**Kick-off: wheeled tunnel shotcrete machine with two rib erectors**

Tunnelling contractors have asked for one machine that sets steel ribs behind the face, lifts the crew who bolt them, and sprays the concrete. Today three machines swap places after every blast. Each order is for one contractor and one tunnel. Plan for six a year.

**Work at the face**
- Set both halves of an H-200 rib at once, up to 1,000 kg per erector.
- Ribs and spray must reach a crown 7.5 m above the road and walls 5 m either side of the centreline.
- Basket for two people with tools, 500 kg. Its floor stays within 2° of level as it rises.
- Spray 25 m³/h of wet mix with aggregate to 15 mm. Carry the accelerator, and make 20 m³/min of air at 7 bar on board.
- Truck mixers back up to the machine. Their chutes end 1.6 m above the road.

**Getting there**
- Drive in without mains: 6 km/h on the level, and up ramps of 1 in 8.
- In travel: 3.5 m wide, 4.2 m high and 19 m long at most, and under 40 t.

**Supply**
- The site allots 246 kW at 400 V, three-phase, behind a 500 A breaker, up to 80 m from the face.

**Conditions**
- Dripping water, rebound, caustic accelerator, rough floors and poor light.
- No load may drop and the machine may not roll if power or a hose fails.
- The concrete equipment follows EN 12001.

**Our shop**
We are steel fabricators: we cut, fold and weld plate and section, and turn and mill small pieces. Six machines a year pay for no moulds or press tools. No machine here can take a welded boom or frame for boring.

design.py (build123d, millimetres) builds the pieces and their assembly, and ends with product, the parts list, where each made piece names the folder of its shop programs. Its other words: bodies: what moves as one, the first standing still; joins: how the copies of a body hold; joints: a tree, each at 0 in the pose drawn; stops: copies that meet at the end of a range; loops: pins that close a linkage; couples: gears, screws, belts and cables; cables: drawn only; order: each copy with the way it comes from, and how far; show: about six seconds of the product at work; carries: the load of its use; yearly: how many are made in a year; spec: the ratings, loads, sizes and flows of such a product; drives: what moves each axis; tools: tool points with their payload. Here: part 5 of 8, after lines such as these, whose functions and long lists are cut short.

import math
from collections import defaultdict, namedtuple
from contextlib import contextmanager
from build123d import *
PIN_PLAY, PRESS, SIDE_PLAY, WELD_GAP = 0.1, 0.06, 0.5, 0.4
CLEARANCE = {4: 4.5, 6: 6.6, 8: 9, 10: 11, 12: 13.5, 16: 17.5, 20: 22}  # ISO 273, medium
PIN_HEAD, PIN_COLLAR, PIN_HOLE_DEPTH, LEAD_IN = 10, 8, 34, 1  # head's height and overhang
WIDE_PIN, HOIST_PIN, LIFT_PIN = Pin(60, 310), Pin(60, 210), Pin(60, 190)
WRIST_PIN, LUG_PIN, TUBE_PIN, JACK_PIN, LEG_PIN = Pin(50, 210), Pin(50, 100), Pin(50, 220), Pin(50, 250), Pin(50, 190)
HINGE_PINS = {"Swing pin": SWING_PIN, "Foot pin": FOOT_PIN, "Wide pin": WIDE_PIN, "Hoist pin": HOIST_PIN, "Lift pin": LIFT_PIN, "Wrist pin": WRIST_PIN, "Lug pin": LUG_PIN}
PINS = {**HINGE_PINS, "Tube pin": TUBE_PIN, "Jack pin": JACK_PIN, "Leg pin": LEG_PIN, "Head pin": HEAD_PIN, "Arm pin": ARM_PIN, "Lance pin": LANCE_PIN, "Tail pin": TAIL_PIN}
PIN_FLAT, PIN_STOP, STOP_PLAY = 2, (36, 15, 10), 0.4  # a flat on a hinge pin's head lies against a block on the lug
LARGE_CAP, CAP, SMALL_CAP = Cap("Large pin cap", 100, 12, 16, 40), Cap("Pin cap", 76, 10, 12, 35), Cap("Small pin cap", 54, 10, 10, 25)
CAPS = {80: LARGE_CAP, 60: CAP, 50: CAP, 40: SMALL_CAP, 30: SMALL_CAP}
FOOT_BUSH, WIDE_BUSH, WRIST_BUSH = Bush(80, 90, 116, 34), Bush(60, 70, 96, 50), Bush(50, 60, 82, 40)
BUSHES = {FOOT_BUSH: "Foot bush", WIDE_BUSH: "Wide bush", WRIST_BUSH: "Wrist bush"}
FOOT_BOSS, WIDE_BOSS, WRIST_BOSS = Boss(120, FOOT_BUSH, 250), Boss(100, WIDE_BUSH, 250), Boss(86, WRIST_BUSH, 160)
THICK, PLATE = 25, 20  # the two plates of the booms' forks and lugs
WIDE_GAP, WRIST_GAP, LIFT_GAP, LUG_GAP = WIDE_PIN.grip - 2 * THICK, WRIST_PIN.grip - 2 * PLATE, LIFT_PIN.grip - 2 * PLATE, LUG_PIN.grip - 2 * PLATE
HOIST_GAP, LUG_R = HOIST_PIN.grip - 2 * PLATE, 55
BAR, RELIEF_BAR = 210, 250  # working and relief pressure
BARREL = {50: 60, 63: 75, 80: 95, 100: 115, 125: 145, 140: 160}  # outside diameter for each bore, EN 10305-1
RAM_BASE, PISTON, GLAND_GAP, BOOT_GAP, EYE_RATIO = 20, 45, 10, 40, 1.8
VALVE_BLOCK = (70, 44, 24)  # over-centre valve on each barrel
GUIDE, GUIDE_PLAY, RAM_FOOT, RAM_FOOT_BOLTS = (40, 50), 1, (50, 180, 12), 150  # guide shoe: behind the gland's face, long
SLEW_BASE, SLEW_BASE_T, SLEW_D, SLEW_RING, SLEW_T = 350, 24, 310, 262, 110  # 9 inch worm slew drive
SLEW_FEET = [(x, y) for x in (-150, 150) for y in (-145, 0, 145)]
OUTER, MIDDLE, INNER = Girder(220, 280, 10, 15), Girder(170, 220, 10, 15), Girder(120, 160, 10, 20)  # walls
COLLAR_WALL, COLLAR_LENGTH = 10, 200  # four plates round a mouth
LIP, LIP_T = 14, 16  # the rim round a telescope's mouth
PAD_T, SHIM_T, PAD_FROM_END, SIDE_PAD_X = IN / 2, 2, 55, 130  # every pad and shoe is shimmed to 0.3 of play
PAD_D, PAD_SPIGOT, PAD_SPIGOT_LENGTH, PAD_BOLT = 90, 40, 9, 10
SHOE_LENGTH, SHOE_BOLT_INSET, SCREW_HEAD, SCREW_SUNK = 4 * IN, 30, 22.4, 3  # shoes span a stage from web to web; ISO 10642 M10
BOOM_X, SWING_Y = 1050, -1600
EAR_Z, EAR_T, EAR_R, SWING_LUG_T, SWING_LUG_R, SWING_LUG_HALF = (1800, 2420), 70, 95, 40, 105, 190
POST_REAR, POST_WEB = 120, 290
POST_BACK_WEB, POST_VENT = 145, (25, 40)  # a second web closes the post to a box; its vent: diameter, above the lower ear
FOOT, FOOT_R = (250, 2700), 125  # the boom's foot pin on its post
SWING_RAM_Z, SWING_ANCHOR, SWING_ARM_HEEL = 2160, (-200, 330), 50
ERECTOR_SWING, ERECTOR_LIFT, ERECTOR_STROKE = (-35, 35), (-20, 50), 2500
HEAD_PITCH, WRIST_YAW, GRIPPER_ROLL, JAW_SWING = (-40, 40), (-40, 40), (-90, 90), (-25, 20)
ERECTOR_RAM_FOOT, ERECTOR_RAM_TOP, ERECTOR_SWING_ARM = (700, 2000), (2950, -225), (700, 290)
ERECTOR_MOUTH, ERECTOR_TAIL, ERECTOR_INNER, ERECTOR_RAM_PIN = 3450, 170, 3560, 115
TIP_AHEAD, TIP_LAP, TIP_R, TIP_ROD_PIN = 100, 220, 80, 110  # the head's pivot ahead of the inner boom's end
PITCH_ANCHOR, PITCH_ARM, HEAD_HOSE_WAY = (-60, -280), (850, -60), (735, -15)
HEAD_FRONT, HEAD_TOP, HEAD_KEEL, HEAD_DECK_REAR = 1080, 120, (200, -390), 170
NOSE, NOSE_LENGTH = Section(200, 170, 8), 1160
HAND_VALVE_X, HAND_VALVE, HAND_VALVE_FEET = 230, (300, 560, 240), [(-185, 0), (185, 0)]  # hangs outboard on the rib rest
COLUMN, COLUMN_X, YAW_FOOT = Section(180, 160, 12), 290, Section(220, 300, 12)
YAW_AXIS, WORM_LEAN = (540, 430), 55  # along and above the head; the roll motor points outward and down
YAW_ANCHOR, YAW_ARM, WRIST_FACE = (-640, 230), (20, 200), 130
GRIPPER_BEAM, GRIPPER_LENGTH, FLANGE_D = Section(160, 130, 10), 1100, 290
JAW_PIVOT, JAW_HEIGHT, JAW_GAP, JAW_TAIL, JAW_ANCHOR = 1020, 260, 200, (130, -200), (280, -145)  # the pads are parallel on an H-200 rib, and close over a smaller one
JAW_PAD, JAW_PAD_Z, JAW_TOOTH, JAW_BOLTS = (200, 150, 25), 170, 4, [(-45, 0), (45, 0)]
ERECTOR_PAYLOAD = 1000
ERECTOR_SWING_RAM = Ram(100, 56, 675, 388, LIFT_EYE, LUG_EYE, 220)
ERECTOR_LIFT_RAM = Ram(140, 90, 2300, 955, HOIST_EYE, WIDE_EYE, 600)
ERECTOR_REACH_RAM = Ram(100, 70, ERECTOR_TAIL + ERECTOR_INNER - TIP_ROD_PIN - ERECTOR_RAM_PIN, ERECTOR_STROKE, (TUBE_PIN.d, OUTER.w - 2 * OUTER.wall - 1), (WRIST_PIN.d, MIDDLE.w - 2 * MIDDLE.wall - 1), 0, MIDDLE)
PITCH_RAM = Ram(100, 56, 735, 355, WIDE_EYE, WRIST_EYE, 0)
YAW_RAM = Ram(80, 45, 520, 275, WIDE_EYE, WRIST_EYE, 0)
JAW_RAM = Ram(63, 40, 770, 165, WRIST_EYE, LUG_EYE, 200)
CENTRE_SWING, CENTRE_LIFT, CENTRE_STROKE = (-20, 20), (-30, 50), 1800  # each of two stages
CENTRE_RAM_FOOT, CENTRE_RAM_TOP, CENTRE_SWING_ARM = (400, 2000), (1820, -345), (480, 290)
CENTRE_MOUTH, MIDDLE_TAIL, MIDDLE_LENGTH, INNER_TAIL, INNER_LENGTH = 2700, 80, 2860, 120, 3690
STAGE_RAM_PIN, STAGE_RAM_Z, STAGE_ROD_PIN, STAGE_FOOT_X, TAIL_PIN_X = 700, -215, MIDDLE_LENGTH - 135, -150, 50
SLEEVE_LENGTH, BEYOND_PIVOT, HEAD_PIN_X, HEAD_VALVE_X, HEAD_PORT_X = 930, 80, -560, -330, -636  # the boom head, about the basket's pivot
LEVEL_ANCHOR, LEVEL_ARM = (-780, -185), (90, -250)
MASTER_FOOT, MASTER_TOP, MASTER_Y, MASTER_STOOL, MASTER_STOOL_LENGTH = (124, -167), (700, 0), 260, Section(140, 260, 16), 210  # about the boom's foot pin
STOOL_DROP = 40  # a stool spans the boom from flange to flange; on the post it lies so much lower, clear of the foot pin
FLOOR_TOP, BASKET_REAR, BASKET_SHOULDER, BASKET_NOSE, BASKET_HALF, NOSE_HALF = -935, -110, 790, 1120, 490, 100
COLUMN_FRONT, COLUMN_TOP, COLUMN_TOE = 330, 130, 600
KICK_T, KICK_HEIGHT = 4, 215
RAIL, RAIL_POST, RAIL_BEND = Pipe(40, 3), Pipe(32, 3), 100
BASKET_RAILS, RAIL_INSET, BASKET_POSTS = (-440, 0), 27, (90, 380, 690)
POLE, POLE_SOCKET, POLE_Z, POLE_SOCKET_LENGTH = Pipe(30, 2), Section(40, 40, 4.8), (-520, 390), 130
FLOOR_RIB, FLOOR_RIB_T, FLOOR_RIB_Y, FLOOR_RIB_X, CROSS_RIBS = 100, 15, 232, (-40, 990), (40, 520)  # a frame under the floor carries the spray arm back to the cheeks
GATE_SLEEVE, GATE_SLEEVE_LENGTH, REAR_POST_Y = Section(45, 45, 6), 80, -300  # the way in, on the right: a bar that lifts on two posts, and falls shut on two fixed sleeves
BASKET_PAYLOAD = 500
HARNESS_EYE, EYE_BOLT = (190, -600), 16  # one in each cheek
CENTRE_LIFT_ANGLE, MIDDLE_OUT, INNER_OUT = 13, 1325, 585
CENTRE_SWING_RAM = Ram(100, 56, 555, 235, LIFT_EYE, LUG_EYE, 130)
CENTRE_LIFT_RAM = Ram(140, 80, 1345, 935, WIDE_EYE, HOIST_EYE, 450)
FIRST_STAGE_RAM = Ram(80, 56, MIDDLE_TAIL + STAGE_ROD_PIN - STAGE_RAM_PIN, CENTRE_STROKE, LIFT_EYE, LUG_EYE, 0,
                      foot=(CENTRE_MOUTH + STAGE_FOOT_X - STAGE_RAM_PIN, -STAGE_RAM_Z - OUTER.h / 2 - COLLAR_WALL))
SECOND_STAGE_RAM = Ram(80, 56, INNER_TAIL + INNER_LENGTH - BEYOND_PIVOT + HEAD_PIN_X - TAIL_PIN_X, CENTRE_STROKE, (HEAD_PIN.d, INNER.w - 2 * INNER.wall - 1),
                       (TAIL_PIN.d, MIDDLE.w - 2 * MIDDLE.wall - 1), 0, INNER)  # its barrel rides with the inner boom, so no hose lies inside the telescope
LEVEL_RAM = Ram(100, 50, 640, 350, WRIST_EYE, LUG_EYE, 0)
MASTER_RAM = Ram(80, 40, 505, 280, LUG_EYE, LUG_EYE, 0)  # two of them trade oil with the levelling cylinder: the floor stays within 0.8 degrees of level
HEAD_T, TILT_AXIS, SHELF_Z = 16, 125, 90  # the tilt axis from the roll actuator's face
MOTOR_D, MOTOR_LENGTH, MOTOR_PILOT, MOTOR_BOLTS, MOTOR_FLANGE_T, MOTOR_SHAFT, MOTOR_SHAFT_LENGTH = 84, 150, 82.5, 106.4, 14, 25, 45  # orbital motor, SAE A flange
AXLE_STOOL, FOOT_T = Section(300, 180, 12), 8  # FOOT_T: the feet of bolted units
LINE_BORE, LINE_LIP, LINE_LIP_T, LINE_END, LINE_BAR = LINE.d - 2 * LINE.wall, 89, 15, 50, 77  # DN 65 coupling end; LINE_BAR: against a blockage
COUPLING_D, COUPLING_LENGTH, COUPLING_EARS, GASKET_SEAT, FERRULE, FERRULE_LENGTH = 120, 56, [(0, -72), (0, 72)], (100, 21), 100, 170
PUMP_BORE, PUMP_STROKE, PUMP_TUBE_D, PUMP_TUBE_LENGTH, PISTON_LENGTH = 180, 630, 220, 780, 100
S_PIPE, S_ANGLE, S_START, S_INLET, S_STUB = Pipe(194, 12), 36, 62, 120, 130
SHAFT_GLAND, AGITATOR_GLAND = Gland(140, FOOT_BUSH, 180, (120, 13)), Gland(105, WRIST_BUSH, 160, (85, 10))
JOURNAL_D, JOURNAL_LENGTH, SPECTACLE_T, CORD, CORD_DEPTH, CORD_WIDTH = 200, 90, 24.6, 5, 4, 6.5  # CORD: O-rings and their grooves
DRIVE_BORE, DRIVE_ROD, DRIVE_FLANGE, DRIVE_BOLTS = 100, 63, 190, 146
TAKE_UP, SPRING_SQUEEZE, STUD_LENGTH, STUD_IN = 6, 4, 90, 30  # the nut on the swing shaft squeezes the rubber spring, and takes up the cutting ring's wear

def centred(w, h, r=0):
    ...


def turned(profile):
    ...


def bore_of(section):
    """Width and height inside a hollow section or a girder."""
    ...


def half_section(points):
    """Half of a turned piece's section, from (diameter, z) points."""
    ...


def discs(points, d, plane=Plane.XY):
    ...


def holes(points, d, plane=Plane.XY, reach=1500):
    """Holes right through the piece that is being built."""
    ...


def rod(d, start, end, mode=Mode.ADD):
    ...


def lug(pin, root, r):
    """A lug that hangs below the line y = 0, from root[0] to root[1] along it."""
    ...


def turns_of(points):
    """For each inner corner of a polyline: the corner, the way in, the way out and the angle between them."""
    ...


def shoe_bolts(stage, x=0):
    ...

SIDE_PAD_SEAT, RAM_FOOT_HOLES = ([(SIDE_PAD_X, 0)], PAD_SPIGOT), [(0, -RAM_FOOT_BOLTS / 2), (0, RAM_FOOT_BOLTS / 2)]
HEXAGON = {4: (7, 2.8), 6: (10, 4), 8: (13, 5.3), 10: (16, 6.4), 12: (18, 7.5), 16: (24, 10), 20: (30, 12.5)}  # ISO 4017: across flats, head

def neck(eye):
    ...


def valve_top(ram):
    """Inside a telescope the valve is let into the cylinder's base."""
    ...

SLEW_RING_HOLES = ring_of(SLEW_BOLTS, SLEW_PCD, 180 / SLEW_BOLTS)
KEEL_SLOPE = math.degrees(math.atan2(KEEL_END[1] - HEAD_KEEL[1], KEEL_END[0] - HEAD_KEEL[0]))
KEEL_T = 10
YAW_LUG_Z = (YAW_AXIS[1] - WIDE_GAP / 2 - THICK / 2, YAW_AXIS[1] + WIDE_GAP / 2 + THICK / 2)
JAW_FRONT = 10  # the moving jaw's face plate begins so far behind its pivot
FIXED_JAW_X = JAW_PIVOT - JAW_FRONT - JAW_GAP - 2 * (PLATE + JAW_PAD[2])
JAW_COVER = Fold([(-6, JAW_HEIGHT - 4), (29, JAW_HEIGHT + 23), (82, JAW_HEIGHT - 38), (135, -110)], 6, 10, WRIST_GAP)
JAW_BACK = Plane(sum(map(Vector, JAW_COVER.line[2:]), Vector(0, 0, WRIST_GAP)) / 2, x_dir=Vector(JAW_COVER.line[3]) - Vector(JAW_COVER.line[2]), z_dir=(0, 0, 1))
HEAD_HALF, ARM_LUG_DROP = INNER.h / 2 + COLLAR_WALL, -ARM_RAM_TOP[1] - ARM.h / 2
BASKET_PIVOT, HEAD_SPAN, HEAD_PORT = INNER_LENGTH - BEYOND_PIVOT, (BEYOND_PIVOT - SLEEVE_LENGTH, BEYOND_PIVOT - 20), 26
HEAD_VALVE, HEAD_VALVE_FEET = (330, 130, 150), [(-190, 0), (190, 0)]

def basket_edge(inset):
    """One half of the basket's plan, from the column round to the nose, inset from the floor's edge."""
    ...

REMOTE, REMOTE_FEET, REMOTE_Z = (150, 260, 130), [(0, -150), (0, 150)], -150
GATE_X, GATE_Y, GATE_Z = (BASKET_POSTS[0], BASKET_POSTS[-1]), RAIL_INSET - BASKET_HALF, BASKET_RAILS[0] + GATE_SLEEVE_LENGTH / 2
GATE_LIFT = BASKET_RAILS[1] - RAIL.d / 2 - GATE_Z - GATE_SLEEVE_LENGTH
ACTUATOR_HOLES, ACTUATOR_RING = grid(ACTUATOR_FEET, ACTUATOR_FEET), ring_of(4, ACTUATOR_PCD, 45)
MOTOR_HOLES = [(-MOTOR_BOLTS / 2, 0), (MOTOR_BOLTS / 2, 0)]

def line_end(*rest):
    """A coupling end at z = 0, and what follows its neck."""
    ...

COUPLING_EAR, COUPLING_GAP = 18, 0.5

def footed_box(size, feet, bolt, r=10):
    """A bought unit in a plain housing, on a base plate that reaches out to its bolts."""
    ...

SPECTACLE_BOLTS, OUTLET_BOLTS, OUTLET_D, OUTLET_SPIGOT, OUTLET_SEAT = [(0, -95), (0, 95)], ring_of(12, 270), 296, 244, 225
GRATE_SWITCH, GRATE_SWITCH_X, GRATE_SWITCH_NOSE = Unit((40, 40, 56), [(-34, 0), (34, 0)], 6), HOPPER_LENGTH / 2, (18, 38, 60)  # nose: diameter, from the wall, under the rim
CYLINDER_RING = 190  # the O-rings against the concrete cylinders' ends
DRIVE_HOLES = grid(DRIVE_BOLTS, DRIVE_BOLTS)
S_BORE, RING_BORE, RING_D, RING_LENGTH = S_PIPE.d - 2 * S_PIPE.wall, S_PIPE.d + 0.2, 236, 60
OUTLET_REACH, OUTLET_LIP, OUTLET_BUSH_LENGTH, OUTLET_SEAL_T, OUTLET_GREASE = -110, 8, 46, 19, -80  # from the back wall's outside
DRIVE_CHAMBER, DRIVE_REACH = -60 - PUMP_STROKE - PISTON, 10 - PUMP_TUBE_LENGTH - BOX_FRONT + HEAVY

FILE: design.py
DRIVE_PORT, DRIVE_PORT_TOP, DRIVE_PORTS = 19, 75, (DRIVE_CHAMBER - 25, -42)  # in the base and in the gland, beyond the piston's travel


def make_drive_cylinder_barrel():
    """The flange seats on x = 0 and the rod points to +X."""
    with BuildPart() as barrel:
        extrude(Plane.YZ * centred(DRIVE_FLANGE, DRIVE_FLANGE, 20), -PLATE, dir=(1, 0, 0))
        rod(BARREL[DRIVE_BORE], (0, 0, 0), (DRIVE_PORTS[0] - 25, 0, 0))
        for x, z, chamber in zip(DRIVE_PORTS, (0, (DRIVE_BORE + DRIVE_ROD) / 4), (DRIVE_CHAMBER, -60)):
            rod(2 * DRIVE_PORT, (x, 0, 0), (x, 0, DRIVE_PORT_TOP))
            rod(DRIVE_PORT, (x, 0, z - 4), (x, 0, DRIVE_PORT_TOP), Mode.SUBTRACT)
            rod(DRIVE_PORT - 4, (x, 0, z), (chamber, 0, z), Mode.SUBTRACT)
        rod(DRIVE_BORE, (-60, 0, 0), (DRIVE_CHAMBER, 0, 0), Mode.SUBTRACT)
        rod(DRIVE_ROD + 0.2, (-60, 0, 0), (0, 0, 0), Mode.SUBTRACT)
        holes(DRIVE_HOLES, CLEARANCE[16], Plane.YZ)
    return barrel.part


def make_drive_cylinder_rod():
    with BuildPart() as part:
        rod(DRIVE_BORE - 0.2, (DRIVE_CHAMBER, 0, 0), (DRIVE_CHAMBER + PISTON, 0, 0))
        rod(DRIVE_ROD, (DRIVE_CHAMBER, 0, 0), (DRIVE_REACH, 0, 0))
        rod(20, (DRIVE_REACH, 0, 0), (DRIVE_REACH - 40, 0, 0), Mode.SUBTRACT)
    return part.part


def make_concrete_piston():
    return turned([(22, 0), (PUMP_BORE - 8, 0), (PUMP_BORE - 0.2, 10), (PUMP_BORE - 0.2, PISTON_LENGTH - 4), (PUMP_BORE - 4, PISTON_LENGTH), (60, PISTON_LENGTH), (60, 30), (22, 30)])


REDUCER_LENGTH, REDUCER_SPIGOT, REDUCER_RING, REDUCER_RING_Z = 600, 48, OUTLET_SEAT - 2 * CORD + 1, -20
BEND_START, BEND_R = 160, 220  # the outlet turns aside, so that a truck mixer backs up to the hopper


def make_outlet_reducer():
    """Its spigot closes the housing behind the pressure seal; it bends toward +X, and then tapers."""
    spigot, groove, half = OUTLET_SEAT - 0.2, OUTLET_SEAT - 2 * CORD_DEPTH, CORD_WIDTH / 2
    seat = [(spigot, REDUCER_RING_Z - half), (groove, REDUCER_RING_Z - half), (groove, REDUCER_RING_Z + half), (spigot, REDUCER_RING_Z + half)]
    end, mouth = [(d, REDUCER_LENGTH - z) for d, z in line_end()[::-1]], Plane.XY.offset(BEND_START)
    taper = Pos(BEND_R, 0, BEND_START + BEND_R) * Rot(0, 90, 0)
    with BuildPart() as reducer:
        revolve(half_section([(S_BORE, -REDUCER_SPIGOT), (spigot, -REDUCER_SPIGOT), *seat, (spigot, 0), (OUTLET_D, 0), (OUTLET_D, PLATE), (S_PIPE.d, PLATE), (S_PIPE.d, BEND_START), (S_BORE, BEND_START)]), Axis.Z)
        holes(OUTLET_BOLTS, CLEARANCE[12])
        revolve(discs([(0, 0)], S_PIPE.d, mouth) - discs([(0, 0)], S_BORE, mouth), Axis((BEND_R, 0, BEND_START), (0, 1, 0)), 90)
        revolve(taper * half_section([(S_BORE, 0), (S_PIPE.d, 0), *end, (LINE_BORE, REDUCER_LENGTH - LINE_END)]), Axis(taper.position, (1, 0, 0)))
    return reducer.part


def o_ring(bore):
    with BuildPart() as ring:
        Torus((bore + CORD) / 2, CORD / 2)
    return ring.part


def make_cylinder_ring():
    return o_ring(CYLINDER_RING)


def make_reducer_ring():
    return o_ring(REDUCER_RING)


def lip_seal(shaft, seat, width):
    """Its open side, at z = width, looks at the concrete."""
    wall = (seat - shaft) / 4
    return turned([(shaft + 1, 0), (seat + PRESS, 0), (seat + PRESS, width), (seat - wall, width), (seat - wall, width / 3), (shaft + wall, width / 3), (shaft + wall, width),
                   (shaft + 1, width), (shaft - 0.08 * width, 0.75 * width)])


def make_shaft_seal():
    return lip_seal(FOOT_BUSH.d, *SHAFT_GLAND.seal)


def make_agitator_seal():
    return lip_seal(WRIST_BUSH.d, *AGITATOR_GLAND.seal)


def make_outlet_seal():
    return lip_seal(JOURNAL_D, OUTLET_SEAT, OUTLET_SEAL_T)


def make_grate_switch():
    d, out, drop = GRATE_SWITCH_NOSE
    with BuildPart() as switch:
        add(footed_box(*GRATE_SWITCH, r=4))
        rod(d, (0, 0, out), (0, drop - 2, out))
    return switch.part


TIE_ROD_LENGTH, NUT_HEIGHT = 830, 18  # ISO 4032, M20


def threaded_rod(length):
    with BuildPart() as part:
        rod(20, (0, 0, 0), (0, 0, -length))
    return part.part


def make_pump_stay():
    return threaded_rod(TIE_ROD_LENGTH)


def make_adjusting_stud():
    return threaded_rod(STUD_LENGTH)


def make_stay_nut():
    with BuildPart() as nut:
        with BuildSketch():
            RegularPolygon(HEXAGON[20][0] / 2, 6, major_radius=False)
            Circle(10, mode=Mode.SUBTRACT)
        extrude(amount=NUT_HEIGHT)
    return nut.part


# ================================================================ the build sheet: where each copy goes, what holds it, and in which order
PLACES, BODIES = defaultdict(list), {"carrier": []}
JOINS, JOINTS, LOOPS, DRIVES, TOOLS, CABLES, STOPS = [], [], [], [], [], [], []
BENCHES = [[]]
BOLTS, RAMS, LINKS, WELDED = {}, {}, {}, defaultdict(list)
X, Y, Z = Vector(1, 0, 0), Vector(0, 1, 0), Vector(0, 0, 1)
XZ, YZ, UPRIGHT = Plane.XZ.location, Plane.YZ.location, Rot(0, -90, 0)  # plates on edge; a section stood on end
SIDES = (1, -1)


def numbers(vector):
    return [round(v, 12) for v in vector]


def facing(point, way, x=None):
    """A place at point whose Z runs along way."""
    return Plane(point, x_dir=x, z_dir=way).location


def raised(angle):
    return Rot(0, -angle, 0)


class Link:
    """A body that moves as one, with the frame in which its pieces are placed."""

    def __init__(self, name, frame):
        self.name, self.frame = name, frame
        LINKS.setdefault(name, self)

    def at(self, place):
        return Link(self.name, self.frame * place)

    def point(self, *xyz):
        return (self.frame * Pos(*xyz)).position

    def way(self, vector):
        return self.point(vector) - self.point(0, 0, 0)

    def via(self, *points):
        return [(self.name, self.point(*p)) for p in points]

    def holding(self, *points):
        """Points of the machine's frame that move with this link."""
        return [(self.name, Vector(p)) for p in points]

    def copy(self, piece, place=Pos()):
        PLACES[piece].append(self.frame * place)
        name = f"{piece}-{len(PLACES[piece])}"
        BODIES.setdefault(self.name, []).append(name)
        return name

    def step(self, copies, come):
        """come: the straight move, or a list of them, from their place to where they are free. Like pieces that come the same way share a step."""
        way = {"path": [numbers(self.way(move)) for move in come]} if isinstance(come, list) else {"from": numbers(self.way(come).normalized()), "travel": round(come.length)}
        last = BENCHES[-1][-1] if BENCHES[-1] else {}
        if way.items() <= last.items() and len({name.rpartition("-")[0] or name for name in [*last["put"], *copies]}) == 1:
            last["put"] += copies
        else:
            BENCHES[-1].append({"put": list(copies), **way})

    def put(self, piece, place, come, *onto, join="weld"):
        name = self.copy(piece, place)
        self.step([name], come)
        JOINS.extend([name, other, join] for other in onto)
        if join == "weld":
            WELDED[self.name].append((name, self.frame * place, BENCHES[-1], BENCHES[-1][-1]))
        return name

    def bolts(self, d, length, place, points=((0, 0),), clear=5, aside=None):
        """Hexagon bolts whose heads bear on the XY plane of place. Under a roof they are brought in from aside."""
        piece = f"Bolt M{d}x{length}"
        BOLTS[piece] = (d, length)
        names = [self.copy(piece, place * Pos(*p)) for p in points]
        self.at(place).step(names, [Z * (length + clear), *(aside if isinstance(aside, list) else [aside])] if aside else Z * (length + clear))
        return names

    def pin(self, piece, middle, way, aside=None, approach=()):
        """A headed pin that goes in from the side way, with its cap and bolt. Beside a wall these are brought in from aside;
        approach: the pin's own way out of a narrow place."""
        pin, place = PINS[piece], facing(middle, way)
        cap, head = CAPS[pin.d], place * Pos(0, 0, pin.grip / 2)
        name = self.put(piece, head, [way * (pin.grip + 25), *approach] if approach else way * (pin.grip + 5), join=None)
        if piece in HINGE_PINS:
            self.at(head).pin_stop(pin)
            self.put("Grease nipple", head * Pos(0, 0, PIN_HEAD), way * 15, join=None)
        under = place * Rot(180, 0, 0) * Pos(0, 0, pin.grip / 2)
        self.put(cap.name, under, [way * -10, aside] if aside else way * -30, join=None)
        if cap is SMALL_CAP:
            self.put("Shoe screw", under * Pos(0, 0, cap.t), way * -(cap.length + 5), join=None)
        else:
            self.bolts(cap.bolt, cap.length, under * Pos(0, 0, cap.t), clear=2, aside=aside and Link(self.name, under.inverse()).way(aside))
        return name

    def pin_stop(self, pin):
        """This link lies under a pin's head. The block is welded to the plate there, as soon as that plate is in."""
        plates = [(self.frame.inverse() * place, lug, steps, step) for lug, place, steps, step in WELDED[self.name]]
        plates = [(place.position.length, *rest) for place, *rest in plates if abs(Plane(place).z_dir.Z) > 0.999 and 9 < -place.position.Z < 21]
        _, lug, steps, step = min(plates, key=lambda plate: plate[0])
        stop = self.copy("Pin stop", Pos(pin.d / 2 + PIN_FLAT + STOP_PLAY))
        JOINS.append([stop, lug, "weld"])
        steps.insert(steps.index(step) + 1, {"put": [stop], "from": numbers(self.way(Z)), "travel": 15})

    def bushes(self, bush, seat, middle, way, length):
        for side in SIDES:
            self.put(BUSHES[bush], facing(Vector(middle) + way * side * length / 2, way * side), way * side * (bush.length + 5), seat, join="press")

    def hinged(self, joint, body, place, axis, angle=0, limits=None):
        """The next link, turned by angle about axis at place; limits are measured from place."""
        seat = self.at(place)
        JOINTS.append({"name": joint, "type": "hinge", "on": self.name, "moves": body, "at": numbers(seat.point(0, 0, 0)), "axis": numbers(seat.way(axis))})
        if limits:
            JOINTS[-1]["range"] = [round(v - angle, 3) for v in limits]
        return Link(body, seat.frame * Location((0, 0, 0), axis, angle))

    def sliding(self, joint, body, place, out, stroke):
        seat = self.at(place)
        JOINTS.append({"name": joint, "type": "slide", "on": self.name, "moves": body, "at": numbers(seat.point(out, 0, 0)), "axis": numbers(seat.way(X)), "range": [round(-out, 3), round(stroke - out, 3)]})
        return Link(body, seat.frame * Pos(out))


@contextmanager
def bench(name, link, come):
    """What is put inside this block is built aside, and then goes on as one."""
    BENCHES.append([])
    yield
    steps = BENCHES.pop()
    BENCHES[-1].append({"group": name, "steps": steps})
    link.step(["@" + name], come)


def cable(d, through, finish="black rubber"):
    CABLES.append({"d": d, "finish": finish, "through": [[body, numbers(p), numbers(way.normalized())] for body, p, way in through]})


def hose(d, *legs, **finish):
    """Runs smoothly through its points; a point close to an end only gives that end's direction."""
    stops = [stop for leg in legs for stop in leg]
    first, last = stops[1][1] - stops[0][1], stops[-1][1] - stops[-2][1]
    stops = [stops[0], *stops[1 + (first.length < 100):len(stops) - 1 - (last.length < 100)], stops[-1]]
    chords = [b - a for (_, a), (_, b) in zip(stops, stops[1:])]
    ways = [first, *(a.normalized() + b.normalized() for a, b in zip(chords, chords[1:])), last]
    cable(d, [(*stop, way) for stop, way in zip(stops, ways)], **finish)


def bend_of(d):
    return 20 * math.ceil(3.1 * d / 20)


def laid(d, corners, onto="carrier"):
    """Clipped to the carrier, straight from corner to corner; its last bend moves with the body onto."""
    turns, first, last = turns_of(corners), Vector(corners[0]), Vector(corners[-1])
    bends = [(p + way * side * bend_of(d) * math.tan(math.radians(angle / 2)), way) for p, a, b, angle in turns for side, way in ((-1, a), (1, b))]
    points = [(first, Vector(corners[1]) - first), *bends, (last, last - Vector(corners[-2]))]
    points = [q for p, q in zip([None, *points], points) if not p or (q[0] - p[0]).length > 1]
    cable(d, [("carrier" if k < len(points) - 2 else onto, p, way) for k, (p, way) in enumerate(points)])


def port(barrel, ram, side=0, reach=70):
    """A hose's last points, into a cylinder's valve block: from above, or from one side."""
    x, top = neck(ram.rear) + VALVE_BLOCK[0] / 2, valve_top(ram)
    return barrel.via((x, side * (VALVE_BLOCK[1] / 2 + reach), top - 12), (x, side * VALVE_BLOCK[1] / 2, top - 12)) if side else barrel.via((x, 0, top + reach), (x, 0, top))


def rear_port(barrel, ram):
    """Into the rear of a cylinder that lies inside a telescope."""
    z = valve_top(ram) - 8
    return barrel.via((-30, 0, z + 10), (neck(ram.rear) + 1, 0, z))


def push(ram, bar=BAR):
    return math.pi / 4 * ram.bore ** 2 * bar / 10


def ram_copies(kind, ram, barrel, rod_link, come):
    RAMS[kind] = ram
    copies = [barrel.copy(f"{kind} barrel"), rod_link.copy(f"{kind} rod")] + ([rod_link.copy(f"{kind} boot")] if ram.guard else [])
    if come:
        barrel.step(copies, come)
    JOINS.extend([boot, copies[1], "press"] for boot in copies[2:])
    return copies[:2]


def swinging_ram(joint, kind, ram, rear, front, axis, come, speed, pins):
    """A cylinder that works a hinge. rear, front: (link, point); axis: along its pins, in the rear link's frame; come: in the barrel's frame.
    Without a speed it is the hinge that works the cylinder."""
    a, b, axis = rear[0].point(rear[1]), front[0].point(front[1]), rear[0].way(axis)
    frame = Plane(a, x_dir=b - a, z_dir=(b - a).cross(axis)).location
    barrel = Link(rear[0].name, frame).hinged(f"{joint} cylinder pin", f"{joint} barrel", Pos(), Y)
    rod_link = barrel.sliding(f"{joint} cylinder", f"{joint} rod", Pos(), (b - a).length - ram.closed, ram.stroke)
    LOOPS.append({"between": [rod_link.name, front[0].name], "at": numbers(b), "axis": numbers(axis)})
    copies = ram_copies(kind, ram, barrel, rod_link, come)
    for (link, _), point, (piece, side, *aside) in zip((rear, front), (a, b), pins):
        Link(link.name, Pos()).pin(piece, point, axis * side, *aside)
    if not speed:
        return barrel
    hinge = next(j for j in JOINTS if j["name"] == joint)
    centre, about = Vector(hinge["at"]), Vector(hinge["axis"])
    fixed, moving = (b - centre, a - centre) if rear[0].name == hinge["moves"] else (a - centre, b - centre)
    ends = [moving.rotate(Axis((0, 0, 0), about), angle) for angle in hinge["range"]]
    lever = min(abs(fixed.cross(end).dot(about)) / (end - fixed).length for end in ends) / 1000
    DRIVES.append({"joint": joint, "by": copies, "rated": round(push(ram) * lever, -2), "peak": round(push(ram, RELIEF_BAR) * lever, -2), "speed": speed, "brake": True})
    return barrel


def straight_ram(joint, kind, ram, barrel, moving, out, come, speed):
    """A cylinder that works a slide: barrel is the link that holds its rear pin, and moving the one that holds its rod."""
    LINKS[f"{joint} barrel"] = barrel
    copies = ram_copies(kind, ram, barrel, Link(moving.name, barrel.frame * Pos(out)), come)
    DRIVES.append({"joint": joint, "by": copies, "rated": round(push(ram), -2), "peak": round(push(ram, RELIEF_BAR), -2), "speed": speed, "brake": True})
    STOPS.extend({"joint": joint, "at": round(at, 3), "between": copies} for at in (-out, ram.stroke - out))


def faces_of(section):
    """Each face's way out, its distance from the axis and its wall: first above and below, then the sides."""
    w, h = bore_of(section)
    return [(way * side, size / 2, (size - bore) / 2) for way, size, bore in ((Z, section.h, h), (Y, section.w, w)) for side in SIDES]


def plated(link, side_piece, cap_piece, w, h, side_t, cap_t, onto=None):
    """Two upright plates between two flat ones, w by h over all: a girder, or a collar on the girder onto. Gives the sides, then top and bottom."""
    under = lambda k: [onto[k]] if onto else []
    bottom = link.put(cap_piece, Pos(0, 0, (cap_t - h) / 2), Z * -50, *under(3))
    sides = [link.put(side_piece, Pos(0, s * (w - side_t) / 2) * XZ, Y * s * 50, bottom, *under(k)) for k, s in enumerate(SIDES)]
    return [*sides, link.put(cap_piece, Pos(0, 0, (h - cap_t) / 2), Z * 50, *sides, *under(2)), bottom]


def doubled(link, piece, girder, plates):
    return plated(link, piece, f"{piece} cap", girder.w + 2 * COLLAR_WALL, girder.h + 2 * COLLAR_WALL, COLLAR_WALL, COLLAR_WALL, plates)


def collared(mouth, size, girder, plates):
    collar = doubled(mouth, f"{size} collar", girder, plates)
    mouth.put(f"{size} lip", Pos(-LIP_T / 2) * YZ, X * 50, *collar)
    return collar


def tail_pads(link, walls, faces, x=PAD_FROM_END):
    for wall, (way, half, _) in zip(walls, faces):
        link.put("Pad shim", facing(X * x + way * half, way), way * 20, join=None)
        link.put("Tail pad", facing(X * x + way * (half + SHIM_T), way), way * 20, wall, join="press")


def tail_shoes(link, plates, girder, size):
    for way, half, _ in faces_of(girder)[:2]:
        seat = link.at(facing(X * PAD_FROM_END + way * half, way, X))
        seat.put(f"{size} shim", Pos(), Z * 20, join=None)
        seat.put(f"{size} tail shoe", Pos(0, 0, SHIM_T), Z * 20, join=None)
        seat.step([seat.copy("Shoe screw", Pos(*p, SHIM_T + PAD_T - SCREW_SUNK)) for p in shoe_bolts(girder)], Z * 35)
    tail_pads(link, plates, faces_of(girder)[2:], SIDE_PAD_X)


def mouth_pads(link, section, mouth, stage=None, size=None):
    """Round pads; above and below the girder stage, shoes of its size."""
    for way, half, wall in faces_of(section):
        seat = link.at(facing(X * (mouth - PAD_FROM_END) + way * (half - wall), -way, X))
        shim, pad, bolts, length = (f"{size} shim", f"{size} mouth shoe", shoe_bolts(stage), 35) if stage and way.Z else ("Pad shim", "Mouth pad", [(0, 0)], 30)
        seat.put(shim, Pos(), X * 120, join=None)
        seat.put(pad, Pos(0, 0, SHIM_T), X * 120, join=None)
        seat.bolts(PAD_BOLT, length, Pos(0, 0, -wall - COLLAR_WALL) * Rot(180, 0, 0), bolts)


def slew_drive(joint, seat, turning, speed, aside=None):
    """seat: the fixed link, on the face that the housing stands on."""
    copies, LINKS[f"{joint} drive"] = [seat.copy("Slew drive housing"), turning.copy("Slew drive ring")], seat
    seat.step(copies, Z * 100)
    seat.bolts(16, 40, Rot(180, 0, 0) * Pos(0, 0, PLATE), SLEW_FEET, 260, aside)
    DRIVES.append({"joint": joint, "by": copies, "rated": 6500, "peak": 8000, "speed": speed, "brake": True})


def lug_pair(link, piece, place, gap, come, *onto):
    return [link.put(piece, place * Pos(0, 0, side * (gap + PLATE) / 2), come, *onto) for side in SIDES]


def master_anchor(link, pin, way, side, root, wall, drop=0):
    """A stool on a wall that stands root from the middle, with the fork for a master cylinder's pin; the fork points along way."""
    face = link.at(Pos(pin[0] - way * ARM_LUG_DROP, 0, pin[1]))
    stool = face.put("Master stool", Pos(-way * MASTER_STOOL.w / 2, side * root, -drop) * Rot(0, 0, 90 * side), Y * side * 50, wall)
    lug_pair(face, "Arm lug", Pos(0, side * MASTER_Y) * Rot(0, -90 * way, 0) * XZ, LUG_GAP, X * way * 50, stool)


def swing_post(name, base, angle, limits, cheek_piece, arm_piece, side, masters=()):
    post = base.hinged(f"{name} swing", f"{name} post", Pos(), Z, angle, limits)
    with bench(f"{name} post", post, X * 400):
        web = post.put("Post web", Pos(POST_WEB, 0, sum(EAR_Z) / 2) * YZ, X * 100)
        ears = [post.put("Post ear", Pos(0, 0, z), Z * way * 100, web) for z, way in zip(EAR_Z, (-1, 1))]
        cheeks = {s: post.put(cheek_piece, Pos(0, s * (WIDE_GAP + THICK) / 2) * XZ, Y * s * 100, web, *ears) for s in SIDES}
        post.put("Post web", Pos(POST_BACK_WEB, 0, sum(EAR_Z) / 2) * YZ, X * -300, *ears, *cheeks.values())
        lug_pair(post, arm_piece, Pos(0, 0, SWING_RAM_Z) * Rot(90 - 90 * side, 0, 0), LIFT_GAP, Y * side * 100, cheeks[side])
        for s in masters:
            master_anchor(post.at(Pos(FOOT[0], 0, FOOT[1])), MASTER_FOOT, 1, s, WIDE_PIN.grip / 2, cheeks[s], STOOL_DROP)
        for ear, z in zip(ears, EAR_Z):
            post.bushes(FOOT_BUSH, ear, (0, 0, z), Z, EAR_T)
    for z in EAR_Z:
        base.pin("Swing pin", (0, 0, z), Z)
    return post


def boom_base(x):
    return CARRIER.at(Pos(x, SWING_Y) * Rot(0, 0, -90))

def erector(name, side, pose):
    """side: 1 on the machine's left, -1 on its right."""
    base = boom_base(side * BOOM_X)
    post = swing_post(name, base, pose.swing, ERECTOR_SWING, "Erector cheek", "Erector swing arm", -side)
    swinging_ram(f"{name} swing", "Erector swing cylinder", ERECTOR_SWING_RAM, (post, (ERECTOR_SWING_ARM[0], -side * ERECTOR_SWING_ARM[1], SWING_RAM_Z)),
                 (base, (SWING_ANCHOR[0], -side * SWING_ANCHOR[1], SWING_RAM_Z)), Z * -side, Z * 250, 3, [("Lift pin", -side), ("Lug pin", -side, None, [Z * 30, Y * -1100])])

    outer = post.hinged(f"{name} lift", f"{name} outer boom", Pos(FOOT[0], 0, FOOT[1]), -Y, pose.lift, ERECTOR_LIFT)
    inner = outer.sliding(f"{name} reach", f"{name} inner boom", Pos(ERECTOR_TAIL), pose.out, ERECTOR_STROKE)
    tip = inner.at(Pos(ERECTOR_INNER + TIP_AHEAD))
    with bench(f"{name} boom", outer, X * 400):
        girder = plated(outer, "Erector outer boom", "Erector outer flange", *OUTER)
        boss = outer.put("Foot boss", XZ, Y * 300, *girder[:2])
        collared(outer.at(Pos(ERECTOR_MOUTH)), "Outer", OUTER, girder)
        lug_pair(outer, "Erector lift lug", Pos(ERECTOR_RAM_TOP[0], 0, -OUTER.h / 2) * XZ, HOIST_GAP, Z * -100, girder[3])
        outer.bushes(FOOT_BUSH, boss, (0, 0, 0), Y, FOOT_BOSS.length)
        with bench(f"{name} inner boom", inner, X * ERECTOR_MOUTH):
            girder = plated(inner, "Erector inner boom", "Erector inner flange", *MIDDLE)
            plates = [tip.put("Tip plate", Pos(0, s * (WRIST_GAP + PLATE) / 2) * XZ, Y * s * 100, web) for s, web in zip(SIDES, girder)]
            boss = tip.put("Wide boss", XZ, Y * 300, *plates)
            tip.bushes(WIDE_BUSH, boss, (0, 0, 0), Y, WIDE_BOSS.length)
            tail_shoes(inner, girder, MIDDLE, "Wide")
            straight_ram(f"{name} reach", "Erector reach cylinder", ERECTOR_REACH_RAM, outer.at(Pos(ERECTOR_RAM_PIN)), inner, pose.out, X * -ERECTOR_INNER, 120)
            inner.pin("Wrist pin", (ERECTOR_INNER - TIP_ROD_PIN, 0, 0), Y * side)
        outer.pin("Tube pin", (ERECTOR_RAM_PIN, 0, 0), Y * side)
        mouth_pads(outer, OUTER, ERECTOR_MOUTH, MIDDLE, "Wide")
    post.pin("Foot pin", (FOOT[0], 0, FOOT[1]), Y * side)
    swinging_ram(f"{name} lift", "Erector lift cylinder", ERECTOR_LIFT_RAM, (outer, (ERECTOR_RAM_TOP[0], 0, ERECTOR_RAM_TOP[1])),
                 (post, (ERECTOR_RAM_FOOT[0], 0, ERECTOR_RAM_FOOT[1])), Y, Z * 500, 3, [("Hoist pin", side), ("Wide pin", side)])

    head = tip.hinged(f"{name} pitch", f"{name} head", Pos(), -Y, pose.pitch, HEAD_PITCH)
    yaw_axis, flip = head.at(Pos(YAW_AXIS[0], 0, YAW_AXIS[1])), Rot(90 - 90 * side, 0, 0)
    with bench(f"{name} head", head, X * 500):
        deck = head.put("Head deck", Pos(0, 0, HEAD_TOP + PLATE / 2), Z * 100)
        sides = [head.put("Head side", Pos(0, s * (WIDE_GAP + THICK) / 2) * XZ, Z * -100, deck) for s in SIDES]
        head.put("Head keel", Pos(HEAD_KEEL[0], 0, HEAD_KEEL[1]) * raised(KEEL_SLOPE) * Pos(0, 0, -KEEL_T / 2), Z * -100, *sides)
        front = head.put("Head front", Pos(HEAD_FRONT + PLATE / 2) * YZ, X * 100, deck, *sides)
        rest = head.put("Rib rest", Pos(HEAD_FRONT + PLATE) * flip, X * 100, front)
        head.put("Rib rest end", Pos(HEAD_FRONT + PLATE + NOSE_LENGTH + KEEL_T / 2) * YZ, X * 100, rest)
        foot = head.put("Yaw foot", Pos(COLUMN_X + 55, 0, HEAD_TOP + PLATE) * UPRIGHT, Z * 100, deck)
        lower = head.put("Yaw lug", Pos(YAW_AXIS[0], 0, YAW_LUG_Z[0]) * flip, Z * 100, foot)
        column = head.put("Yaw column", Pos(COLUMN_X, 0, YAW_LUG_Z[0] + THICK / 2) * UPRIGHT, Z * 100, lower)
        head.put("Yaw lug", Pos(YAW_AXIS[0], 0, YAW_LUG_Z[1]) * flip, Z * 100, column)
        swinging_ram(f"{name} pitch", "Pitch cylinder", PITCH_RAM, (head, (PITCH_ARM[0], 0, PITCH_ARM[1])), (tip, (PITCH_ANCHOR[0], 0, PITCH_ANCHOR[1])),
                     -Y, X * 1100, 5, [("Wide pin", -side)])
    head.pin("Wide pin", (0, 0, 0), Y * side)
    tip.pin("Wrist pin", (PITCH_ANCHOR[0], 0, PITCH_ANCHOR[1]), Y * side)

    bolted(head.at(facing((HEAD_FRONT + PLATE + HAND_VALVE_X, side * NOSE.w / 2, 0), Y * side, X * -side)), "Hand valve bank", HAND_VALVE_FEET, 12, 20)

    wrist = yaw_axis.hinged(f"{name} yaw", f"{name} wrist", Pos(), Z, pose.yaw, WRIST_YAW)
    seat = wrist.at(Pos(WRIST_FACE + PLATE) * Rot(-WORM_LEAN, 0, 0) * YZ)
    gripper = wrist.hinged(f"{name} roll", f"{name} gripper", Pos(WRIST_FACE + PLATE), X, pose.roll, GRIPPER_ROLL)
    with bench(f"{name} wrist", wrist, X * 300):
        plate = seat.put("Slew seat", Pos(0, 0, -PLATE / 2), Z * 100)
        ears = lug_pair(wrist, "Wrist ear", flip, WRIST_GAP, X * -100, plate)
        boss = wrist.put("Wide boss", Pos(), Z * 300, *ears)
        wrist.bushes(WIDE_BUSH, boss, (0, 0, 0), Z, WIDE_BOSS.length)
        slew_drive(f"{name} roll", seat, gripper.at(YZ), 5)
    yaw_axis.pin("Wide pin", (0, 0, 0), Z)
    swinging_ram(f"{name} yaw", "Yaw cylinder", YAW_RAM, (yaw_axis, (YAW_ANCHOR[0], side * YAW_ANCHOR[1], 0)), (wrist, (YAW_ARM[0], side * YAW_ARM[1], 0)),
                 Z * -side, Z * 200, 5, [("Wide pin", -side), ("Wrist pin", -side)])

    beam = gripper.at(Pos(SLEW_T + PLATE))
    with bench(f"{name} gripper", beam, X * 100):
        flange = beam.put("Slew flange", Pos(-PLATE / 2) * YZ, X * 100)
        tube = beam.put("Gripper beam", Pos(), X * 100, flange)
        boss = beam.put("Wrist boss", Pos(JAW_PIVOT) * XZ, Y * 200, tube)
        plates = [beam.put("Fixed jaw", Pos(FIXED_JAW_X, s * (GRIPPER_BEAM.w + PLATE) / 2) * XZ, Y * s * 100, tube) for s in SIDES]
        lug_pair(beam, "Arm lug", Pos(JAW_ANCHOR[0], 0, -GRIPPER_BEAM.h / 2) * XZ, LUG_GAP, Z * -100, tube)
        jaw_face(beam.at(Pos(FIXED_JAW_X, 0, JAW_PAD_Z) * YZ), plates)
        beam.bushes(WRIST_BUSH, boss, (JAW_PIVOT, 0, 0), Y, WRIST_BOSS.length)
        jaw = beam.hinged(f"{name} jaw", f"{name} jaw", Pos(JAW_PIVOT), -Y, 0, JAW_SWING)
        with bench(f"{name} jaw", jaw, X * 300):
            jaw_face(jaw.at(Pos(-JAW_FRONT, 0, JAW_PAD_Z) * Rot(0, 0, 180) * YZ), [], jaw)
        jaw.pin("Wrist pin", (0, 0, 0), Y * side)
        swinging_ram(f"{name} jaw", "Jaw cylinder", JAW_RAM, (jaw, (JAW_TAIL[0], 0, JAW_TAIL[1])), (beam, (JAW_ANCHOR[0], 0, JAW_ANCHOR[1])),
                     Y, Z * 200, 8, [("Wrist pin", side), ("Lug pin", side)])
    for s in SIDES:
        beam.bolts(16, 40, YZ, [p for p in SLEW_RING_HOLES if p[0] * s > 0], aside=X * s * 150)
    TOOLS.append({"on": tube, "at": numbers(beam.point(FIXED_JAW_X + PLATE + JAW_PAD[2] + JAW_GAP / 2, 0, JAW_PAD_Z)), "payload_kg": ERECTOR_PAYLOAD})


def jaw_face(face, plates, lever=None):
    plate = face.put("Jaw face", Pos(0, 0, PLATE / 2), Z * 50, *plates)
    if lever:
        cheeks, side = lug_pair(lever, "Moving jaw", XZ, WRIST_GAP, X * 100, plate), Pos(0, WRIST_GAP / 2) * XZ
        cover = lever.put("Jaw cover", side, [Z * 20, X * 200], *cheeks)
        lever.put("Jaw rib", side * JAW_BACK.location * Pos(0, JAW_COVER.t / 2), X * 50, cover)
    face.put("Jaw pad", Pos(0, 0, PLATE), Z * 50)
    face.bolts(16, 40, Rot(180, 0, 0), JAW_BOLTS, 260)


CARRIER = Link("carrier", Pos())


def rotary_actuator(joint, seat, turning, come=Z * 60):
    copies, LINKS[f"{joint} drive"] = [seat.copy("Rotary actuator case"), turning.copy("Rotary actuator shaft")], seat
    seat.step(copies, come)
    seat.bolts(12, 35, Rot(180, 0, 0) * Pos(0, 0, HEAD_T), ACTUATOR_HOLES)
    DRIVES.append({"joint": joint, "by": copies, "rated": 1000, "peak": 1190, "speed": 30, "brake": True})


def orbital_motor(joint, seat, turning, rated, speed):
    copies, LINKS[f"{joint} drive"] = [seat.copy("Orbital motor case"), turning.copy("Orbital motor shaft")], seat
    seat.step(copies, Z * -80)
    seat.bolts(12, 35, Rot(180, 0, 0) * Pos(0, 0, MOTOR_FLANGE_T), MOTOR_HOLES)
    DRIVES.append({"joint": joint, "by": copies, "rated": rated, "peak": 300, "speed": speed, "brake": False})


def spherical_bearing(seat, ball, housing, come):
    copies = [seat.copy("Ball seat"), ball.copy("Ball")]
    seat.step(copies, come)
    JOINS.append([copies[0], housing, "press"])


def coupled(joint, end, piece):
    """Couples piece to the end that is there. The joint's X points away from that end, and its Y to the coupling's bolts."""
    joint.put("Coupling gasket", YZ, X * 30, end, join="press")
    other = joint.put(piece, YZ, X * 30, join=None)
    joint.put("Hose coupling", Rot(180, 0, 0), Z * -50, end, other, join="clamp")
    joint.put("Coupling cap", Pos(), Z * 50, join=None)
    joint.bolts(12, 35, Pos(0, 0, COUPLING_EAR), COUPLING_EARS)


def central_boom():
    base = boom_base(0)
    post = swing_post("boom", base, 0, CENTRE_SWING, "Centre cheek", "Centre swing arm", 1, SIDES)
    swinging_ram("boom swing", "Centre swing cylinder", CENTRE_SWING_RAM, (post, (*CENTRE_SWING_ARM, SWING_RAM_Z)), (base, (*SWING_ANCHOR, SWING_RAM_Z)),
                 Z, Z * 200, 5, [("Lift pin", 1), ("Lug pin", 1, None, [Z * 30, X * 80, Y * -1100])])
    outer = post.hinged("boom lift", "outer boom", Pos(FOOT[0], 0, FOOT[1]), -Y, CENTRE_LIFT_ANGLE, CENTRE_LIFT)
    middle = outer.sliding("boom first stage", "middle boom", Pos(MIDDLE_TAIL), MIDDLE_OUT, CENTRE_STROKE)
    inner = middle.sliding("boom second stage", "inner boom", Pos(INNER_TAIL), INNER_OUT, CENTRE_STROKE)
    tip = inner.at(Pos(BASKET_PIVOT))
    with bench("central boom", outer, X * 400):
        girder = plated(outer, "Centre outer boom", "Centre outer flange", *OUTER)
        boss = outer.put("Foot boss", XZ, Y * 300, *girder[:2])
        collared(outer.at(Pos(CENTRE_MOUTH)), "Outer", OUTER, girder)
        for piece, x, gap in (("Centre lift lug", CENTRE_RAM_TOP[0], HOIST_GAP), ("Stage lug", STAGE_RAM_PIN, LIFT_GAP)):
            lug_pair(outer, piece, Pos(x, 0, -OUTER.h / 2) * XZ, gap, Z * -100, girder[3])
        for s, web in zip(SIDES, girder):
            master_anchor(outer, MASTER_TOP, -1, s, OUTER.w / 2, web)
        outer.bushes(FOOT_BUSH, boss, (0, 0, 0), Y, FOOT_BOSS.length)
        with bench("middle boom", middle, X * (CENTRE_MOUTH - MIDDLE_OUT)):
            girder = plated(middle, "Middle boom", "Middle flange", *MIDDLE)
            collar = collared(middle.at(Pos(MIDDLE_LENGTH)), "Middle", MIDDLE, girder)
            lug_pair(middle, "Collar lug", Pos(STAGE_ROD_PIN, 0, -MIDDLE.h / 2 - COLLAR_WALL) * XZ, LUG_GAP, Z * -100, collar[3])
            tail_shoes(middle, girder, MIDDLE, "Wide")
            with bench("inner boom", inner, X * MIDDLE_LENGTH):
                plates = plated(inner, "Centre inner boom", "Centre inner flange", *INNER)
                head = doubled(tip, "Boom head", INNER, plates)
                boss = tip.put("Wrist boss", XZ, Y * 200, *head[:2])
                lug_pair(tip, "Collar lug", Pos(LEVEL_ANCHOR[0], 0, -HEAD_HALF) * XZ, LUG_GAP, Z * -100, head[3])
                tip.bushes(WRIST_BUSH, boss, (0, 0, 0), Y, WRIST_BOSS.length)
                tail_shoes(inner, plates, INNER, "Narrow")
                straight_ram("boom second stage", "Second stage cylinder", SECOND_STAGE_RAM, tip.at(Pos(HEAD_PIN_X) * Rot(0, 0, 180)), middle, INNER_OUT, X * INNER_LENGTH, 150)
                tip.pin("Head pin", (HEAD_PIN_X, 0, 0), Y)
            middle.pin("Tail pin", (TAIL_PIN_X, 0, 0), Y)
            mouth_pads(middle, MIDDLE, MIDDLE_LENGTH, INNER, "Narrow")
        mouth_pads(outer, OUTER, CENTRE_MOUTH, MIDDLE, "Wide")
        barrel = outer.at(Pos(STAGE_RAM_PIN, 0, STAGE_RAM_Z) * Rot(180, 0, 0))
        straight_ram("boom first stage", "First stage cylinder", FIRST_STAGE_RAM, barrel, middle, MIDDLE_OUT, Z * 300, 150)
        outer.pin("Lift pin", (STAGE_RAM_PIN, 0, STAGE_RAM_Z), Y)
        barrel.bolts(12, 20, Pos(FIRST_STAGE_RAM.foot[0], 0, RAM_FOOT[2] - FIRST_STAGE_RAM.foot[1]), RAM_FOOT_HOLES)
        middle.pin("Lug pin", (STAGE_ROD_PIN, 0, STAGE_RAM_Z), Y)
    post.pin("Foot pin", (FOOT[0], 0, FOOT[1]), Y)
    swinging_ram("boom lift", "Centre lift cylinder", CENTRE_LIFT_RAM, (post, (CENTRE_RAM_FOOT[0], 0, CENTRE_RAM_FOOT[1])), (outer, (CENTRE_RAM_TOP[0], 0, CENTRE_RAM_TOP[1])),
                 -Y, Z * 400, 4, [("Wide pin", -1), ("Hoist pin", -1)])
    for s, side in ((1, "left"), (-1, "right")):
        swinging_ram(f"{side} master", "Master cylinder", MASTER_RAM, (post, (FOOT[0] + MASTER_FOOT[0], s * MASTER_Y, FOOT[1] + MASTER_FOOT[1])),
                     (outer, (MASTER_TOP[0], s * MASTER_Y, MASTER_TOP[1])), Y, Z * 200 + X * 60, None, [("Lug pin", s, Z * -200), ("Lug pin", s, Z * 250)])

    basket = tip.hinged("basket levelling", "basket", Pos(), -Y, -CENTRE_LIFT_ANGLE, (-CENTRE_LIFT[1], -CENTRE_LIFT[0]))
    with bench("basket", basket, X * 400):
        floor = basket.put("Basket floor", Pos(0, 0, FLOOR_TOP - PLATE / 2), Z * 100)
        under = basket.at(Pos(0, 0, FLOOR_TOP - PLATE))
        ribs = [under.put("Cross rib", Pos(x) * YZ, Z * -100, floor) for x in CROSS_RIBS]
        for side in SIDES:
            under.put("Floor rib", Pos(0, side * FLOOR_RIB_Y) * XZ, Y * side * 50, floor, *ribs)
        web = basket.put("Basket web", Pos(COLUMN_FRONT - 25) * YZ, Z * 100, floor)
        cheeks = lug_pair(basket, "Basket cheek", XZ, WRIST_GAP, Z * 1100, floor, web)
        corners = [Vector(p) for p in basket_edge(RAIL_INSET)[2:]]
        slant = (corners[1] - corners[0]).normalized()
        spots = [(Vector(x, BASKET_HALF - RAIL_INSET), X) for x in BASKET_POSTS] + [(corners[1] - slant * 150, slant)]
        spots += [(Vector(p.X, -p.Y), Vector(w.X, -w.Y)) for p, w in spots[-1:]]
        posts = [basket.put("Lower basket post", facing(p + Z * FLOOR_TOP, Z.cross(w), Z), Z * 100, floor) for p, w in spots]
        guides = [basket.put("Gate post", facing((x, GATE_Y, FLOOR_TOP), Y, Z), Z * 100, floor) for x in GATE_X]
        for side in SIDES:
            basket.put("Kick plate", Pos(0, 0, FLOOR_TOP + KICK_HEIGHT / 2) * Rot(90 - 90 * side, 0, 0) * Pos(0, 0, -KICK_HEIGHT / 2), [Z * 250, Y * side * 20, Z * 850], floor)
        aside = (GATE_SLEEVE.w - 2 * GATE_SLEEVE.wall - RAIL_POST.d) / 2  # a fixed sleeve is welded where it lies against its post
        collars = [basket.put("Gate sleeve", Pos(x, GATE_Y + aside, GATE_Z - GATE_SLEEVE_LENGTH) * UPRIGHT, Z * 500, guide) for x, guide in zip(GATE_X, guides)]
        rail = basket.put("Knee rail", Pos(0, 0, BASKET_RAILS[0]), Z * 700, *posts, cheeks[1], collars[1])
        guides.append(basket.put("Gate post", facing((BASKET_REAR + RAIL_INSET, REAR_POST_Y, FLOOR_TOP), X, Z), Z * 100, floor))
        gate = basket.sliding("basket gate", "gate", Pos(GATE_X[0], GATE_Y, GATE_Z) * UPRIGHT, 0, GATE_LIFT)
        JOINTS[-1]["holds_by"] = "hand"
        with bench("gate", gate, X * 450):
            bar = gate.put("Gate bar", Pos(GATE_SLEEVE_LENGTH / 2, 0, -GATE_SLEEVE.h / 2) * Rot(0, 90, 0), X * 100)
            sleeves = [gate.put("Gate sleeve", Pos(0, 0, GATE_X[0] - x), Z * way * 50, bar) for x, way in zip(GATE_X, SIDES)]
        posts = [basket.put("Upper basket post", facing(p + Z * BASKET_RAILS[0], Z.cross(w), Z), Z * 100, rail) for p, w in spots]
        rail, poles = basket.put("Basket rail", Pos(0, 0, BASKET_RAILS[1]), Z * 200, *posts, *guides, *cheeks), []
        STOPS.extend({"joint": "basket gate", "at": at, "between": [sleeves[0], stop]} for at, stop in ((0, collars[0]), (GATE_LIFT, rail)))
        for side in SIDES:
            out = Vector(-slant.Y, side * slant.X)
            spot = Vector(sum(corners, Vector()).X / 2, side * sum(corners, Vector()).Y / 2) + out * (RAIL.d + POLE_SOCKET.w) / 2
            socket = basket.put("Pole socket", facing(spot + Z * (20 - POLE_SOCKET_LENGTH), out, Z), out * 100, rail)
            poles.append((basket.put("Warning pole", facing(spot + Z * POLE_Z[0], out, Z), Z * 700, socket), spot))
        for pole, spot in poles:
            for z, way in zip(POLE_Z, (-Z, Z)):
                basket.put("Pole plug", facing(spot + Z * z, way), way * 20, pole, join="press")
    basket.pin("Wrist pin", (0, 0, 0), Y)
    swinging_ram("basket levelling", "Levelling cylinder", LEVEL_RAM, (basket, (LEVEL_ARM[0], 0, LEVEL_ARM[1])), (tip, (LEVEL_ANCHOR[0], 0, LEVEL_ANCHOR[1])),
                 Y, Z * 200 + X * 200, 4, [("Wrist pin", 1, None, [Y * 700]), ("Lug pin", 1)])
    bolted(tip.at(Pos(HEAD_VALVE_X, 0, HEAD_HALF)), "Head valve bank", HEAD_VALVE_FEET, 10, 16)
    bolted(basket.at(Pos(COLUMN_FRONT - 25 + KEEL_T / 2, 0, REMOTE_Z) * YZ), "Basket controls", REMOTE_FEET, 10, 16, clear=220)
    for side in SIDES:
        basket.put("Harness eye", facing((HARNESS_EYE[0], side * WRIST_PIN.grip / 2, HARNESS_EYE[1]), Y * side), Y * side * 40, join=None)
    TOOLS.append({"on": floor, "at": numbers(basket.point(COLUMN_TOE, 0, FLOOR_TOP)), "payload_kg": BASKET_PAYLOAD})
    spray_arm(basket)


def bolted(seat, piece, feet, d, length, come=Z * 100, clear=5, aside=None):
    name = seat.put(piece, Pos(), come)
    seat.bolts(d, length, Pos(0, 0, FOOT_T), feet, clear, aside)
    return name
